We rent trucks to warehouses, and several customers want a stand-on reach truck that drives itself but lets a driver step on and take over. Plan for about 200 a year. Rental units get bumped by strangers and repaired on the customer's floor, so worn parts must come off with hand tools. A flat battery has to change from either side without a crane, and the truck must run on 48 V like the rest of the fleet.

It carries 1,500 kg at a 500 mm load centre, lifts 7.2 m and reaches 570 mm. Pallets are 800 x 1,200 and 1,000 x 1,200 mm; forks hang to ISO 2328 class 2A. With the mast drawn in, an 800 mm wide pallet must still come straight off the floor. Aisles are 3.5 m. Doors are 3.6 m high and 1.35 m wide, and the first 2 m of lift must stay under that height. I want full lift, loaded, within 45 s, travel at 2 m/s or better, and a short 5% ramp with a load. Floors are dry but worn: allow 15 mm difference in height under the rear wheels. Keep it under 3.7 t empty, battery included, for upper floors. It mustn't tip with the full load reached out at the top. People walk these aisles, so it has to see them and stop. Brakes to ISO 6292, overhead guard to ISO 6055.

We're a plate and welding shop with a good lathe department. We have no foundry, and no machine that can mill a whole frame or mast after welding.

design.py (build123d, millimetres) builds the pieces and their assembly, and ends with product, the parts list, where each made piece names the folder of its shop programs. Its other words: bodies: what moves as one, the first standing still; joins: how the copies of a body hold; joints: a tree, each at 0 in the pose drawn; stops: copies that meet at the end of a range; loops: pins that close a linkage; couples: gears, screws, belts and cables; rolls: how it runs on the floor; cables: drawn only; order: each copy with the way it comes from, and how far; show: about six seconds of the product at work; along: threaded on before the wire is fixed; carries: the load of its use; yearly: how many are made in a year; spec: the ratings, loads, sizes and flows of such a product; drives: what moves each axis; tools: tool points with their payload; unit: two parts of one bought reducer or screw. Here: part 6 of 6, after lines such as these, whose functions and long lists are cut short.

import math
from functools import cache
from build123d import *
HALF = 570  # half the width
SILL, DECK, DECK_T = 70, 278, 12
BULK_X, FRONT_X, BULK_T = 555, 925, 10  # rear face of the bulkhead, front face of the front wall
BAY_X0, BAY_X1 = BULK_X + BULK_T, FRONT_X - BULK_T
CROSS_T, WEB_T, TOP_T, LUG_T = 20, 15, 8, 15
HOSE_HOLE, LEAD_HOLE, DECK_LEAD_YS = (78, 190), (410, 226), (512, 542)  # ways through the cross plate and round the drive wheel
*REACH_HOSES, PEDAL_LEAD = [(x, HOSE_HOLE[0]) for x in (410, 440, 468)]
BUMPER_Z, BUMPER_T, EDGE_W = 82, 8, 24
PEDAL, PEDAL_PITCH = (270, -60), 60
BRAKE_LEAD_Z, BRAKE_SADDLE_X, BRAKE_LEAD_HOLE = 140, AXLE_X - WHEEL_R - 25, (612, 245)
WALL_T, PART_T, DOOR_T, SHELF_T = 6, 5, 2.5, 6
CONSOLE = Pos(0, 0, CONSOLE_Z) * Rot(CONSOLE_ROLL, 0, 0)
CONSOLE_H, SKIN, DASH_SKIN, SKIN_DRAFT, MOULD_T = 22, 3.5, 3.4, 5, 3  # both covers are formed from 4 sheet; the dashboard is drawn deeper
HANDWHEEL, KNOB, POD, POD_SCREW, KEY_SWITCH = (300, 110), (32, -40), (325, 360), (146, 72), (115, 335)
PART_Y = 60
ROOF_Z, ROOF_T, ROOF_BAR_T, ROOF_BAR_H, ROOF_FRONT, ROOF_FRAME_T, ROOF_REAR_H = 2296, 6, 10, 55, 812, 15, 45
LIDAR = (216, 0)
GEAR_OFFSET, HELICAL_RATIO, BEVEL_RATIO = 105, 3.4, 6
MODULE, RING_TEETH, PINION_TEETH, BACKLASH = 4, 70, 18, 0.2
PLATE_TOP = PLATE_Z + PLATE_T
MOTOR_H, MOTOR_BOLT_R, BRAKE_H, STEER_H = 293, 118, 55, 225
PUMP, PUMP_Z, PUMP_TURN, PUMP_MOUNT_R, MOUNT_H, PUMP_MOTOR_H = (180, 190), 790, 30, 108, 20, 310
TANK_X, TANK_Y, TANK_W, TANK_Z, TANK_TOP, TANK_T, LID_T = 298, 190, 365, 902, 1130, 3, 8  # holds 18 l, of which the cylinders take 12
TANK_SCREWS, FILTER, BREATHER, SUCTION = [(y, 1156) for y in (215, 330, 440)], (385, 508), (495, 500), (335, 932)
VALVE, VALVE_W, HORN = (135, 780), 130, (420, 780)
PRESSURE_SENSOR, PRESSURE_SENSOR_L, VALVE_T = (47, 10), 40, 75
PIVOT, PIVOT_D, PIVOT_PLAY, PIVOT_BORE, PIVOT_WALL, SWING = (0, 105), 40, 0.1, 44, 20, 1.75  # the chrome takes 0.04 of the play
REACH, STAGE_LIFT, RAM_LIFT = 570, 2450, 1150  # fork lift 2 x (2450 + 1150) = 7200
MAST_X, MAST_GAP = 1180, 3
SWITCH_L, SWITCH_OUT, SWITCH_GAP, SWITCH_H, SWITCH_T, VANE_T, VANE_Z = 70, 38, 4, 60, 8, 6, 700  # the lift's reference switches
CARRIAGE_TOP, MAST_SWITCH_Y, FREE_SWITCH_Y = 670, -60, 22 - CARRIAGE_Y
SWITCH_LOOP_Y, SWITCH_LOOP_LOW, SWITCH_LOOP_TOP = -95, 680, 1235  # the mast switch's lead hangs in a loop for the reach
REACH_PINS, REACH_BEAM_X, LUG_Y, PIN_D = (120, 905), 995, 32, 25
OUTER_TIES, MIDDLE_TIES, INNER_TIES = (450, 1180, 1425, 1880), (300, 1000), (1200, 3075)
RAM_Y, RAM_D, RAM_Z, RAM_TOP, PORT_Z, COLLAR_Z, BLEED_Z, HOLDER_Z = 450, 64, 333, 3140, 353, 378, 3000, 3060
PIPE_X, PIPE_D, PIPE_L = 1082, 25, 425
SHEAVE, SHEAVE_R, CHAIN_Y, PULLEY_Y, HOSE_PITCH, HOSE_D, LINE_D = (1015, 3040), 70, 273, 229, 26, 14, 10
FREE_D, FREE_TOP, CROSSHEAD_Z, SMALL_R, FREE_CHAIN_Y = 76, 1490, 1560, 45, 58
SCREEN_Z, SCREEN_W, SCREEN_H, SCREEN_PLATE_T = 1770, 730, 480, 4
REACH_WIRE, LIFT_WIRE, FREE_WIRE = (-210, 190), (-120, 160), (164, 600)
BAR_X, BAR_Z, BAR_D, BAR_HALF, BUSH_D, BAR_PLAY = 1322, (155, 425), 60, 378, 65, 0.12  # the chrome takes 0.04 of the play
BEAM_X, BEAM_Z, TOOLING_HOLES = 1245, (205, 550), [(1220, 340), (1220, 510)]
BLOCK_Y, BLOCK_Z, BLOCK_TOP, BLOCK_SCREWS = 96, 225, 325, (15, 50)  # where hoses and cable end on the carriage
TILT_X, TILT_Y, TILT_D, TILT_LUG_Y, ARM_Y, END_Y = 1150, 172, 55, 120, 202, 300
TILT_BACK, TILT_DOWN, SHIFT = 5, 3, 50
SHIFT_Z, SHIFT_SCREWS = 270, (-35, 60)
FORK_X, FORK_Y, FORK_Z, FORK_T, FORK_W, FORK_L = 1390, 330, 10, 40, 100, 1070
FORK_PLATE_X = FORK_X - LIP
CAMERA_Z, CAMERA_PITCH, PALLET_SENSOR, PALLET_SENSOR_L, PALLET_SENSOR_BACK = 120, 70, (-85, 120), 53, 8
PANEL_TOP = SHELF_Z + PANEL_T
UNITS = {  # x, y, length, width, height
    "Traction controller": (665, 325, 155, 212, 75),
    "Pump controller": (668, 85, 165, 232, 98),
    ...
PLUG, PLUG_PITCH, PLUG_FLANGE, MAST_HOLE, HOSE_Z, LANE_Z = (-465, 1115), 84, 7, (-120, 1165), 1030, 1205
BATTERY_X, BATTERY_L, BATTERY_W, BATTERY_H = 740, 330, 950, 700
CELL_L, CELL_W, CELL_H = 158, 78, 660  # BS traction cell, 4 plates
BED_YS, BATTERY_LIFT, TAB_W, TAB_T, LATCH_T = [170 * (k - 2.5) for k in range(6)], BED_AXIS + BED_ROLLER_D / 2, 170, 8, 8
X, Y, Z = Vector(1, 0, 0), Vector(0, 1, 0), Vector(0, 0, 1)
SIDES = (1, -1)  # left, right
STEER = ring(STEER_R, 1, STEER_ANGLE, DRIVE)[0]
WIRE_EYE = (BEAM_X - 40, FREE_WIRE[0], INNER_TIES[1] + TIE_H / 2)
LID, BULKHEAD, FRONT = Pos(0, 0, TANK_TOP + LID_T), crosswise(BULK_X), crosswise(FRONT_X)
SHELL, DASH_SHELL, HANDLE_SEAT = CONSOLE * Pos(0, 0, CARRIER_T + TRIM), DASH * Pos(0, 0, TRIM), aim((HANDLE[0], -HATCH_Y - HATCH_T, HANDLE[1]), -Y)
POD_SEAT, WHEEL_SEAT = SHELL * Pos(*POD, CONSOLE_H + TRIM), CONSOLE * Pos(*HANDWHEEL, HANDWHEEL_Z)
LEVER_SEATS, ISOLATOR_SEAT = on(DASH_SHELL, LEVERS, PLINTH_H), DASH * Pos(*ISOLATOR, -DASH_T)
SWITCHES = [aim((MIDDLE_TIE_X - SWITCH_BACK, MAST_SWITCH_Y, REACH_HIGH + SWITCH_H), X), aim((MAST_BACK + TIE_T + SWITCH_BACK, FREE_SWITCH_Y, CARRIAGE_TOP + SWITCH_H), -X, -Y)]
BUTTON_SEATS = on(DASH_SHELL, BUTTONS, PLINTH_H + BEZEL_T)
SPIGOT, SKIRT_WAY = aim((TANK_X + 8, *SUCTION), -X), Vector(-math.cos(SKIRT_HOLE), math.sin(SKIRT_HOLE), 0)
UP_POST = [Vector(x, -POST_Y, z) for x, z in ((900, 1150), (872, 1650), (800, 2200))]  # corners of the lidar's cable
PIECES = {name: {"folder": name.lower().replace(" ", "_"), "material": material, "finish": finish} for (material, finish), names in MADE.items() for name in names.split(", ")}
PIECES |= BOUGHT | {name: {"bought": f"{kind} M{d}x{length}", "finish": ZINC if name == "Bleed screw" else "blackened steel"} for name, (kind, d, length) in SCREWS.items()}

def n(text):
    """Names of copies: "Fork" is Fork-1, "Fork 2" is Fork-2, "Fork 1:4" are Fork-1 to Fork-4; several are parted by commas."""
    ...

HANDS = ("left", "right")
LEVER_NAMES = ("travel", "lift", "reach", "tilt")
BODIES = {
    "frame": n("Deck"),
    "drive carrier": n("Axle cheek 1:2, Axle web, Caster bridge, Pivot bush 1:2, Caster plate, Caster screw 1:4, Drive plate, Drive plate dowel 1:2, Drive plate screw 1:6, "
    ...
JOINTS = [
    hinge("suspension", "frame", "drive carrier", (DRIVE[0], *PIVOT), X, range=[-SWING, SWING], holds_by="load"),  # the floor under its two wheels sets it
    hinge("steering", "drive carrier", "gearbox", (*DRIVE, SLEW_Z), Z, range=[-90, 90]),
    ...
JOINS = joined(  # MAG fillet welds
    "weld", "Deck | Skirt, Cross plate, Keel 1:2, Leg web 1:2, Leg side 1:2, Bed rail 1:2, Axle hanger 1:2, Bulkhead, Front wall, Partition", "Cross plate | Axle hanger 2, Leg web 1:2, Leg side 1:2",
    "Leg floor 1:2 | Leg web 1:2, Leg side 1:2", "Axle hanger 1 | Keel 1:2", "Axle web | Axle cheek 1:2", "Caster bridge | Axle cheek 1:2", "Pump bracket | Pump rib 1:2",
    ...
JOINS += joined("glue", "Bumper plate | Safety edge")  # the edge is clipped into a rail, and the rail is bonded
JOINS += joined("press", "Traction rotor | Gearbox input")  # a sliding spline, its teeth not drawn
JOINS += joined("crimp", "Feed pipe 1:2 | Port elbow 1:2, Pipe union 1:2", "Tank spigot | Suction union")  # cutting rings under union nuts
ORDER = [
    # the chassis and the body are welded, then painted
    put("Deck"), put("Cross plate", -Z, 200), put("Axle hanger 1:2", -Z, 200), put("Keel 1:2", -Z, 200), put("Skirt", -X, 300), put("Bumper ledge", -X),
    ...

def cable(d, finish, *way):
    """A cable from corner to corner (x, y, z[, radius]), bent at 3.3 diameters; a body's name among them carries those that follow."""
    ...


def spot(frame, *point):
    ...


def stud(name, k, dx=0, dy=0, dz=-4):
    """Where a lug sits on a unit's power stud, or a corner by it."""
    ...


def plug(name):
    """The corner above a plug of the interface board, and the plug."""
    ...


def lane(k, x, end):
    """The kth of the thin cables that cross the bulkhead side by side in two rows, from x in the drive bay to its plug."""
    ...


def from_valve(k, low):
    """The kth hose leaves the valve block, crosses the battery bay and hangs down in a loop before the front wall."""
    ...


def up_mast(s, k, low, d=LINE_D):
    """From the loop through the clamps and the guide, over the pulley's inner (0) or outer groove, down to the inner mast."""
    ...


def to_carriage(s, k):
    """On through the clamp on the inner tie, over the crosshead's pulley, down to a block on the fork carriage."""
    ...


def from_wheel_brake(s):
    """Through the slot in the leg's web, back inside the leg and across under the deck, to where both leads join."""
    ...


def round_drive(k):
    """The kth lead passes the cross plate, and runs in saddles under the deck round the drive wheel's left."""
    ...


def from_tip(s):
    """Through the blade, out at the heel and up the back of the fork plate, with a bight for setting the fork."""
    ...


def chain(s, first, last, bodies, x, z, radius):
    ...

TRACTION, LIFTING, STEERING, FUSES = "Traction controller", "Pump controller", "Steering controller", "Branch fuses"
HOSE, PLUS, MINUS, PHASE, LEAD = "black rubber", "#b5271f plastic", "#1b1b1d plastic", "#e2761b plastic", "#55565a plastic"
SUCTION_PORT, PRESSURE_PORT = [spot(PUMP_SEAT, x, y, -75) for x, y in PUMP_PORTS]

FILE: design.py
POLE_Y, POLE_Z, SAFETY_Z = -5.5 * CELL_W, DECK + BATTERY_LIFT + 8 + CELL_H + 12, PANEL_TOP + UNITS["Safety controller"][4]
SWITCH_TAILS = [spot(seat, 0, 0, SWITCH_T + SWITCH_OUT - SWITCH_L) for seat in SWITCHES]
PRESSURE_PLUG = spot(BULKHEAD * Pos(*VALVE), *PRESSURE_SENSOR, -VALVE_T - PRESSURE_SENSOR_L)
TILT_TOP, TILT_UNDER = BAR_Z[0] + TILT_D / 2, BAR_Z[0] - TILT_D / 2
REACH_CAP_X, TILT_CAP_X = REACH_PINS[0] + 63, TILT_X + 22  # ports in the cylinders' end caps, behind the pistons' travel
ISOLATOR_IN, ISOLATOR_OUT = spot(ISOLATOR_SEAT, -43, -24, -55), spot(ISOLATOR_SEAT, -43, 24, -55)
BRAKE_SPLICE, SENSOR_SPLICE, TERMINAL_Z = (BRAKE_LEAD_HOLE[0], LEAD_HOLE[0], LEAD_HOLE[1] - 10), (1366, -40, 205), PANEL_TOP + UNITS["Mast terminal"][4]

# Supply rails
#   48 V, 355 A: battery > plug > emergency disconnect > main fuse > contactor > pump and traction controllers (70 mm2). Behind the contactor
#       and a 50 A fuse (10 mm2): the steering controller, and through the mast terminal's 15 A fuse the side shift.
#   24 V, 33 A: converter, fed ahead of the contactor through a 30 A fuse. It runs only while the key's first contact closes its remote on/off pins,
#       which are live from the 48 V side. A fused outlet each for the interface board, computer, safety controller and network switch.
#   PoE, 90 W: from the network switch, with their data, to the screen (35 W), the lidar (10 W) and the pallet camera (8 W).
#   5 V, 0.3 A: regulator of the interface board, for its processor and the load pressure sensor.
# Drives and their cables
#   Traction motor (330 A peak): traction controller, three 35 mm2 phases; its encoder: a lead to that controller and one to the safety controller.
#   Traction brake (24 V 2 A) and load wheel brakes (2 x 1.5 A): two-channel brake outputs of the safety controller, a lead to each axle.
#   Pump motor (320 A peak): pump controller, three 35 mm2 phases and a lead for its speed and temperature sensor.
#   Steering motor (40 A peak): steering controller, one 4 x 4 mm2 cable; its encoder: a lead to that controller and one to the safety controller.
#   Valve coils (6 x 0.8 A, each measured by a shunt), lowering lock (0.8 A), horn (1.5 A) and fan: switched outputs of the interface board.
#       The horn button closes the horn's circuit past the processor. Load pressure sensor and side shift buttons: inputs of the board, a lead each.
#   Fork carriage: one hybrid cable from the mast terminal to the junction box, with 48 V (2 x 1.5 mm2), 24 V and CAN from the interface board, and
#       Ethernet from the switch. On the box: side shift actuator (9.5 A, own driver), pallet camera, free-lift encoder, tilt stroke sensor,
#       both tip sensors, the pallet sensor and the carriage's lift switch. The mast's lift switch: its own lead to the safety controller.
#   Levers, handwheel sensor, display, reach and lift encoders, computer and safety controller: 24 V and CAN plugs of the interface board.
#       TVS arrays guard the bus at these plugs. Only plugs with the same pin-out have the same housing.
# Stop circuit: the key's other two contacts tell the safety controller MANUAL or AUTO. In MANUAL the pedal must be held; in AUTO it must be free, and
#   scanner and tip sensors count. Stop button and contact edge always count. From both encoders and the lift heights it picks the scanner's field
#   and limits the speed: the truck travels body first, and forks first at 0.3 m/s. It holds the contactor's coil, the traction controller's safe torque
#   off, all three brakes and the supply of the valves and their lock; when it drops, all four motors are dead, the brakes fall in and the valves shut.
#   The button also opens the 48 V itself.
# Lift switches: more than 0.3 m/s needs both made (mast closed, forks under 0.6 m) and both lift encoders to agree; a broken lead reads as raised.
# Load: the board weighs it by the lift pressure at rest, where the hoses lose none: 11.2 MPa in free lift for 1500 kg. It refuses to lift 5% more.
#   If the lift encoders stand still while it lowers, and the pressure is under 1.2 MPa (the empty carriage gives 1.7), or 1 MPa under the empty
#   value in the mast's lift, the forks have landed: it drops the lowering lock before the chains run slack.
# Over the pulleys run thermoplastic mast hoses to SAE 100R18 (free lift DN8, least radius 45; tilt DN5, 25) and a reeving cable rated for 5 diameters.
CABLES = [
    # leaf chains and the wires of the three encoders
    *[chain(s, 0, 1, ("reach carriage", "middle mast", "inner mast"), *SHEAVE, SHEAVE_R) for s in SIDES],
    *[chain(s, 2, 3, ("inner mast", "crosshead", "fork carriage"), MAST_X, CROSSHEAD_Z, SMALL_R) for s in SIDES],
    cable(1, "steel", (BAY_X0 + CROSS_T + 75, *REACH_WIRE), "reach carriage", (REACH_BEAM_X, *REACH_WIRE)),
    cable(1, "steel", "reach carriage", (1055, LIFT_WIRE[0], LIFT_WIRE[1] + 35), "middle mast", (1055, LIFT_WIRE[0], MIDDLE_TIES[0])),
    cable(1, "steel", "fork carriage", (*WIRE_EYE[:2], FREE_WIRE[1] + 35), "inner mast", WIRE_EYE),
    # hoses: suction, pressure, return, reach, side cylinders, free lift, tilt
    cable(26, HOSE, spot(SPIGOT, 0, 0, 76), (100, *SUCTION), (100, SUCTION[0], SUCTION_PORT.Z), SUCTION_PORT),
    cable(16, HOSE, PRESSURE_PORT, (232, 100, PRESSURE_PORT.Z), (480, 100, PRESSURE_PORT.Z)),
    cable(16, HOSE, (480, 160, 835), (425, 160, 835), (425, 160, 1166), (FILTER[0], 400, 1166), (FILTER[0], FILTER[1] - 55, 1166)),
    cable(12, HOSE, (480, 130, 715), (440, 130, 715), (*REACH_HOSES[1], 560), (*REACH_HOSES[1], HOSE_HOLE[1]), (800, *HOSE_HOLE), (800, 26, HOSE_HOLE[1])),
    cable(12, HOSE, (480, 150, 760), (410, 130, 760), (*REACH_HOSES[0], 560), (*REACH_HOSES[0], HOSE_HOLE[1]), (REACH_CAP_X, *HOSE_HOLE), (REACH_CAP_X, 26, HOSE_HOLE[1])),
    *[cable(HOSE_D, HOSE, *from_valve(k, 610), (985, s * RAM_Y, 610), (985, s * RAM_Y, 920), (PIPE_X, s * RAM_Y, 920), (PIPE_X, s * RAM_Y, PORT_Z + PIPE_L + 48)) for s, k in ((1, 2), (-1, 1))],
    cable(HOSE_D, HOSE, *from_valve(0, 650), *up_mast(-1, 1, 650, HOSE_D), (SHEAVE[0] + SHEAVE_R, 0, 290), (MAST_X - FREE_D / 2, 0, 290)),
    *[cable(LINE_D, HOSE, *from_valve(4 - k, low), *up_mast(1, k, low), *to_carriage(1, k)) for k, low in enumerate((690, 650))],
    *[cable(10, HOSE, "fork carriage", (x, BLOCK_Y + 20, 312), (port, TILT_Y, 312), "left tilt barrel", (port, TILT_Y, TILT_TOP)) for x, port in ((1235, 1235), (1213, TILT_CAP_X))],
    cable(10, HOSE, "left tilt barrel", (1256, TILT_Y - TILT_D / 2, BAR_Z[0]), "right tilt barrel", (1256, TILT_D / 2 - TILT_Y, BAR_Z[0])),
    cable(10, HOSE, "left tilt barrel", (TILT_CAP_X, TILT_Y, TILT_UNDER), (TILT_CAP_X, TILT_Y, 92), (1256, 110, 92), "right tilt barrel", (1256, -110, 92), (TILT_CAP_X, -TILT_Y, 92), (TILT_CAP_X, -TILT_Y, TILT_UNDER)),
    # 48 V
    *[cable(15, LEAD, (x, POLE_Y, POLE_Z), (x, POLE_Y, 1022, 36), (x + 100, y, 1022), (1135, y, 1022, 46), (1135, y, PLUG[1], 46), (FRONT_X + 95, y, PLUG[1])) for x, y in ((BATTERY_X + 29.5, -448), (BATTERY_X - 29.5, -482))],
    cable(15, PLUS, (FRONT_X, -448, PLUG[1]), (ISOLATOR_IN.X, -448, PLUG[1]), (ISOLATOR_IN.X, -448, ISOLATOR_IN.Z), ISOLATOR_IN),
    cable(15, PLUS, ISOLATOR_OUT, (ISOLATOR_OUT.X, -216, ISOLATOR_OUT.Z), (640, -216, ISOLATOR_OUT.Z), stud("Main fuse", 0, dz=0)),
    cable(15, PLUS, stud("Main fuse", 1, dz=0), stud("Main fuse", 1, dz=60), stud("Contactor", 0, dy=-5)),
    cable(15, PLUS, stud("Contactor", 1, dy=5), stud("Contactor", 1, dy=30), stud(LIFTING, 0, dy=-30), stud(LIFTING, 0, dy=-5)),
    cable(15, PLUS, stud(LIFTING, 0, 5), stud(LIFTING, 0, 58), stud(LIFTING, 4, 58, 70), stud(TRACTION, 3, 61, dz=-2), stud(TRACTION, 3, 5, dz=-2)),
    cable(15, MINUS, (FRONT_X, -482, PLUG[1]), (765, -482, PLUG[1]), (765, -482, 1225), (765, 53, 1225), stud(LIFTING, 1, 5, dz=0)),
    cable(15, MINUS, stud(LIFTING, 1, dz=0), stud(LIFTING, 1, dz=54), stud(TRACTION, 4, dz=77), stud(TRACTION, 4, dz=0)),
    cable(6, PLUS, stud("Contactor", 1, 5), stud(FUSES, 3, dz=66), stud(FUSES, 3, dz=0)),
    cable(6, PLUS, stud(FUSES, 2, dz=0), stud(FUSES, 2, dz=52), (756, -70, 1176), stud(STEERING, 0, -79, dz=30), stud(STEERING, 0, dz=30), stud(STEERING, 0, dz=0)),
    cable(6, MINUS, stud(TRACTION, 4, 5), stud(STEERING, 1, dy=28, dz=19), stud(STEERING, 1, dy=5)),
    cable(6, PLUS, stud("Main fuse", 1, 5), stud(FUSES, 0, -5)),
    cable(6, PLUS, stud(FUSES, 1, dz=0), stud(FUSES, 1, dz=66), (757, -100, 1190), stud("Converter", 0, -78, dz=41), stud("Converter", 0, dz=41), stud("Converter", 0, dz=0)),
    cable(6, MINUS, stud(STEERING, 1, 5), stud(STEERING, 1, 30), stud("Converter", 1, 30), stud("Converter", 1, 5)),
    *[cable(12, PHASE, stud(TRACTION, k, dz=0), stud(TRACTION, k, dz=43), (x, y, 1212), (x, 178, 1212), (x, 178, TANK_Z), "drive carrier", (x, 178, 766)) for k, x, y in ((0, 385, 261), (1, 355, 293), (2, 325, 325))],
    *[cable(12, PHASE, stud(LIFTING, k, -5), (400, y, 1188), (330, y, 1178), (250, y + 73, 1178), (PUMP[0], y + 73, 1178), (PUMP[0], y + 73, 1136)) for k, y in ((2, 87), (3, 117), (4, 147))],
    cable(9, PHASE, (784, 345, 1134), (784, 345, LANE_Z), (290, 345, LANE_Z), (STEER[0], 400, LANE_Z), "drive carrier", (STEER[0], 400, PLATE_TOP + STEER_H)),
    # brake and sensors of the motors
    cable(5, LEAD, "drive carrier", (290, 277, PLATE_TOP + MOTOR_H + BRAKE_H), (290, 277, 890), "frame", (262, 330, 1060), (262, 442, 1100), *lane(14, 262, (813, -285, SAFETY_Z))),
    cable(5, LEAD, (625, 309, 1157), (625, 309, 1226), (290, 309, 1226), (290, 309, 940), "drive carrier", (290, 309, 872), (328, 309, 872)),
    cable(5, LEAD, (784, 374, 1134), (784, 374, 1190), (STEER[0], 374, 1190), "drive carrier", (STEER[0], 374, PLATE_TOP + STEER_H + 28)),

    cable(5, LEAD, "drive carrier", (336, 319, 872), (282, 365, 872), "frame", (282, 418, 1000), *lane(11, 282, (840, -285, SAFETY_Z))),
    cable(5, LEAD, "drive carrier", (STEER[0] + 14, STEER[1], PLATE_TOP + STEER_H + 28), "frame", (STEER[0] + 14, 426, 1000), *lane(12, STEER[0] + 14, (831, -285, SAFETY_Z))),
    cable(5, LEAD, (587, 133, 1158), (250, 133, 1158), (215, 175, 1158), (215, 175, 1120)),
    # 24 V, CAN and Ethernet on the panel
    cable(6, LEAD, (plug("supply")[0][0], 81, 1128), *plug("supply")),
    *[cable(5, LEAD, (782, y, z), (763, y, z), (763, end, z), (x, end, z)) for y, z, x, end in ((110, 1094, 743, -340), (100, 1104, 787, -295), (90, 1114, 792, -180))],
    cable(5, LEAD, (743, -290, 1128), (764, -290, 1128), (764, plug("computer")[0][1], 1128), *plug("computer")),
    cable(5, LEAD, (748, 0, 1128), (764, 0, 1128, 15), (764, plug("controllers")[0][1], 1128), *plug("controllers")),
    cable(5, LEAD, (700, 185, 1120), (700, 235, 1120)),
    cable(5, LEAD, (740, 300, 1110), (777, 300, 1110)),
    cable(5, LEAD, (810, -180, 1137), (810, -180, 1170), (730, -300, 1170), (730, -300, 1152)),
    cable(5, LEAD, (787, -275, 1160), (700, -255, 1160), (700, -95, 1160), (673, -95, 1160)),
    cable(5, LEAD, (798, -275, SAFETY_Z), (798, -275, 1243), (798, -20, 1243), (625, -20, 1243), (625, 277, 1243), (625, 277, 1157)),
    cable(5, LEAD, (plug("enable")[0][0], -261, 1160), (*plug("enable")[0][:2], 1160), plug("enable")[1]),
    cable(5, LEAD, spot(ISOLATOR_SEAT, -15, 30, -75), (820, -310, SAFETY_Z)),
    cable(5, LEAD, (843, -261, 1150), (*plug("safety")[0][:2], 1150), plug("safety")[1]),
    # the mast terminal's four feeds: 48 V, its return, 24 V with CAN, and Ethernet
    cable(4, PLUS, stud(FUSES, 2, 5), stud(FUSES, 2, 42), (754, -250, 1185), (800, -398, 1185), (800, -398, TERMINAL_Z)),
    cable(4, MINUS, stud(LIFTING, 1, 5, dz=-8), (775, 53, 1194), (775, -300, 1194), (812, -398, 1194), (812, -398, TERMINAL_Z)),
    cable(5, LEAD, plug("mast")[1], (*plug("mast")[0][:2], 1192), (853, -398, 1192), (853, -398, TERMINAL_Z)),
    cable(5, LEAD, (836, -185, 1137), (836, -185, 1183), (836, -398, 1183), (836, -398, TERMINAL_Z)),
    cable(4, LEAD, (790, 454, 1110), (790, 430, 1110), (903, 430, 1110), (903, plug("fan")[0][1], 1128), *plug("fan")),
    # controls, and what stands in or under the drive bay
    *[cable(4, LEAD, spot(seat, 0, 0, -60), spot(seat, 0, 0, -85), (*plug(f"{name} lever")[0][:2], 1270), plug(f"{name} lever")[1]) for name, seat in zip(LEVER_NAMES, LEVER_SEATS)],
    *[cable(4, LEAD, spot(seat, 0, 0, -36), spot(seat, 0, 0, -135), (*plug(name)[0][:2], 1258), plug(name)[1]) for name, seat in zip(("horn button", "shift left", "shift right"), BUTTON_SEATS)],
    cable(5, LEAD, spot(CONSOLE, HANDWHEEL[0] - 35, HANDWHEEL[1], -30), (235, 114, 1225), (235, 402, 1225), *lane(0, 330, plug("handwheel")[1])),
    cable(6, LEAD, (499, 255, 780), (499, 280, 780), (499, 280, 890), (285, 410, 890), *lane(1, 285, plug("valves")[1])),
    cable(4, LEAD, PRESSURE_PLUG, (412, PRESSURE_PLUG.Y, PRESSURE_PLUG.Z), (412, PRESSURE_PLUG.Y, 1146), (412, 410, 1146), *lane(10, 412, plug("pressure")[1])),
    cable(4, LEAD, (BULK_X - 36, *HORN), (490, *HORN), (490, HORN[0], 896), (275, 418, 896), *lane(2, 275, plug("horn")[1])),
    cable(5, LEAD, *[spot(POD_SEAT, 0, y, z) for y, z in ((34.2, 38.6), (57, 21), (72, 0), (72, -70))], *lane(3, POD[0], plug("display")[1])),
    *[cable(4, LEAD, spot(SHELL, KEY_SWITCH[0] + u, KEY_SWITCH[1], CONSOLE_H - 45), spot(SHELL, KEY_SWITCH[0] + u, KEY_SWITCH[1], CONSOLE_H - 85), *lane(k, 200 + u, end))
      for u, k, end in ((3, 4, (825, 215, PANEL_TOP + UNITS["Converter"][4])), (-3, 9, (849, -285, SAFETY_Z)))],
    cable(5, LEAD, (620, -180, 200), (620, -150, 200), (620, -150, 263), (620, 360, 263), (620, LEAD_HOLE[0], LEAD_HOLE[1] + 10), *round_drive(0), (134, 442, 240), *lane(5, 134, plug("reach")[1])),
    *[cable(5, LEAD, *from_wheel_brake(s)) for s in SIDES],
    cable(5, LEAD, BRAKE_SPLICE, *round_drive(1), (128, 434, 220), *lane(13, 128, (822, -285, SAFETY_Z))),
    cable(5, LEAD, (*PEDAL, DECK), (*PEDAL, 240), (PEDAL_LEAD[0], 30, 240), (*PEDAL_LEAD, 240), (*PEDAL_LEAD, 310), *[(PEDAL_LEAD[0], PART_Y + PART_T + 3.5, z) for z in (360, 1146)],
          (PEDAL_LEAD[0], 450, 1146), *lane(6, PEDAL_LEAD[0], (858, -285, SAFETY_Z))),
    cable(5, LEAD, (20, 440, 120), (20, 458, 120), (134, 458, 120), *lane(7, 134, (867, -285, SAFETY_Z))),
    cable(4, MINUS, (-91, 466, 94), (20, 466, 94), (70, 466, 120), (134, 466, 120), *lane(8, 134, (876, -285, SAFETY_Z))),
    # up the right post to the lidar, and across the reach stroke to the mast
    cable(6, MINUS, (878, -180, 1120), (900, -180, 1120), *[corner + Y * 3.3 for corner in UP_POST], (740, -504.7, 2237), (322, -504.7, 2237), (290, -490, 2292),
          (LIDAR[0], -120, 2292), (LIDAR[0], -50, 2272), (*LIDAR, 2272), (*LIDAR, ROOF_Z + ROOF_T)),
    cable(7, MINUS, (865, -170, 1137), (865, -170, 1165), (895, -135, 1165), (956, -135, 1165), (956, -135, 700), "reach carriage", (1029.5, -230, 700), (1029.5, -230, 1243), (1018, -230, 1266), (1018, -230, SCREEN_Z - SCREEN_H / 2)),
    cable(5, MINUS, plug("lift")[1], (*plug("lift")[0][:2], 1148), (895, -115, 1148), (949, -115, 1148), (949, -115, 660), "reach carriage", (1030, -165, 660), (1030, -165, 1235), (1030, -200, 1235),
          (1030, -200, 290), (1055, -190, 240), (1055, -190, 160), (1055, -150, 160)),
    cable(5, MINUS, (878, -261, 1148), (878, -135, 1148), (948, -135, 1148), (948, -135, SWITCH_LOOP_LOW), "reach carriage",
          *[(1029.5, y, z) for y, z in ((SWITCH_LOOP_Y, SWITCH_LOOP_LOW), (SWITCH_LOOP_Y, SWITCH_LOOP_TOP), (MAST_SWITCH_Y, SWITCH_LOOP_TOP), (MAST_SWITCH_Y, 430))],
          (955, MAST_SWITCH_Y, 380), (955, MAST_SWITCH_Y, SWITCH_TAILS[0].Z), SWITCH_TAILS[0]),
    cable(LINE_D, MINUS, (874, -398, TERMINAL_Z), (874, -398, 1180), (888, -115, 1180), (980, -115, 1180, 50), (980, -115, 730, 50), "reach carriage", *up_mast(-1, 0, 730), *to_carriage(-1, 0)),
    # from the junction box: side shift, free-lift encoder, tilt sensor, lift switch, camera, and the three light sensors
    cable(8, MINUS, "fork carriage", (BEAM_X, -106, 316), "tilt frame", (BAR_X, -106, SHIFT_Z + 70), (BAR_X, -20, SHIFT_Z + 70)),
    cable(5, MINUS, "fork carriage", (BEAM_X, -80, 321), (1264, -80, 345), (1262, 150, 345), (1205, 212, 460), (1205, 212, FREE_WIRE[1]), (1205, FREE_WIRE[0] + 30, FREE_WIRE[1])),
    cable(5, MINUS, "fork carriage", (1225, -BLOCK_Y - 20, 312), (1225, -TILT_Y, 312), "right tilt barrel", (1225, -TILT_Y, TILT_TOP)),
    cable(5, MINUS, "fork carriage", (1213, -BLOCK_Y - 20, 295), (1213, -214, 295), (1213, -214, 690), (1213, FREE_SWITCH_Y, SWITCH_TAILS[1].Z), SWITCH_TAILS[1]),
    cable(5, MINUS, "fork carriage", (BEAM_X, -84, 312), (1278, -84, 312), (1278, -84, 222), "forks", (1310, 95, 222), (1360, 0, 222), (1360, 0, CAMERA_Z), (FORK_X, 0, CAMERA_Z)),
    cable(5, MINUS, "fork carriage", (BEAM_X, -93, 312), (1278, -93, 312), (1278, -93, 205), "forks", (1310, 70, 205), SENSOR_SPLICE),
    *[cable(3, MINUS, *from_tip(s)) for s in SIDES],
    cable(3, MINUS, "forks", (FORK_PLATE_X - PALLET_SENSOR_BACK, *PALLET_SENSOR), (1354, *PALLET_SENSOR), (1362, PALLET_SENSOR[0], 180), SENSOR_SPLICE),
]

product = {
    "name": "Autonomous stand-on reach truck, 1.5 t",
    "yearly": 200,
    "pieces": PIECES,
    "bodies": BODIES,
    "joins": JOINS,
    "joints": JOINTS,
    "stops": [{"joint": joint, "at": at, "between": n(names)} for joint, at, names in (
        ("suspension", -SWING, "Axle cheek, Deck"), ("suspension", SWING, "Drive plate, Axle stop"), ("reach", 0, "Reach rod, Reach barrel"), ("reach", REACH, "Reach rod, Reach barrel"),
        ("mast lift", 0, "Lift rod, Lift barrel"), ("mast lift", STAGE_LIFT, "Lift rod, Lift barrel"), ("free lift ram", 0, "Free lift rod, Free lift barrel"),
        ("free lift ram", RAM_LIFT, "Free lift rod, Free lift barrel"), ("side shift", -SHIFT, "Shift rod, Shift actuator"), ("side shift", SHIFT, "Shift rod, Shift actuator"))],
    "loops": [{"between": [f"{hand} tilt rod", "tilt frame"], "at": [BAR_X, s * TILT_Y, BAR_Z[0]], "axis": [0, 1, 0]} for s, hand in zip(SIDES, HANDS)],
    "couples": [
        {"follows": "steering pinion", "drive": "steering", "ratio": -RING_TEETH / PINION_TEETH, "between": n("Steering pinion, Ring gear")},
        {"follows": "bevel shaft", "drive": "traction", "ratio": BEVEL_RATIO, "between": n("Gearbox bevel shaft, Gearbox output"), "unit": True},
        {"follows": "traction rotor", "drive": "bevel shaft", "ratio": -HELICAL_RATIO, "between": n("Gearbox input, Gearbox bevel shaft"), "unit": True},
        {"follows": "inner lift", "drive": "mast lift", "ratio": 1, "cable": True},
        {"follows": "free lift", "drive": "free lift ram", "ratio": 2, "cable": True},
    ],
    "rolls": {"along": [1, 0, 0], "wheels": [["traction", "Drive wheel-1"], ["left wheel", "Load tyre-1"], ["right wheel", "Load tyre-2"], ["caster wheels", "Caster wheels-1"]], "driven_by": "traction"},
    # The cylinders work at 16 MPa, and 18 at the relief valve. Their "brake" is a shut valve, and the side shift's a self-locking screw
    "drives": [
        {"joint": "traction", "by": n("Traction stator, Traction rotor"), "rated": 390, "peak": 1060, "speed": 790, "brake": True, "with": "steering"},
        {"joint": "steering", "by": n("Steering gearmotor, Steering output"), "rated": 400, "peak": 600, "speed": 60},
        {"joint": "reach", "by": n("Reach barrel, Reach rod"), "rated": 18500, "peak": 20800, "speed": 120, "brake": True},
        {"joint": "mast lift", "by": n("Lift barrel, Lift rod"), "rated": 50800, "peak": 57200, "speed": 90, "brake": True},
        {"joint": "free lift ram", "by": n("Free lift barrel, Free lift rod"), "rated": 49900, "peak": 56100, "speed": 90, "brake": True},
        {"joint": "tilt", "by": n("Tilt barrel, Tilt rod"), "rated": 13700, "peak": 15400, "speed": 2, "brake": True},
        {"joint": "side shift", "by": n("Shift actuator, Shift rod"), "rated": 8000, "peak": 10000, "speed": 20, "brake": True},
    ],
    "tools": [{"on": "Fork-1", "at": [FORK_X + FORK_T + 500, 0, FORK_Z + FORK_T], "payload_kg": 1500}],
    "carries": [{"on": n("Fork 1:2"), "newtons": 14700}],
    "cables": CABLES,
    "order": ORDER,
    "show": [
        {"move": {"traction": 300, "free lift ram": 300}, "seconds": 1},
        {"move": {"free lift ram": RAM_LIFT, "side shift": 40}, "seconds": 1},
        {"move": {"mast lift": 1300, "side shift": 0}, "seconds": 1},
        {"move": {"reach": REACH}, "seconds": 0.8},
        {"move": {"mast lift": 1360, "tilt": -4}, "seconds": 0.5},
        {"move": {"reach": 0}, "seconds": 0.8},
        {"move": {"mast lift": 0}, "seconds": 0.8},
        {"move": {"free lift ram": 300, "traction": 0}, "seconds": 1},
        {"move": {"steering": 60, "handwheel": 240}, "seconds": 0.8},
    ],
    "spec": {
        "grams": 3300000,
        "volts": 48,
        "size": [2630, 2 * (HALF + EDGE_W), 3200],
        "flows": [{"of": "hydraulic oil", "bar": 160, "in": [PIPE_X, s * RAM_Y, PORT_Z + PIPE_L], "out": [MAST_X - 14, s * RAM_Y, PORT_Z + 18], "bore": 10} for s in SIDES],
    },
}
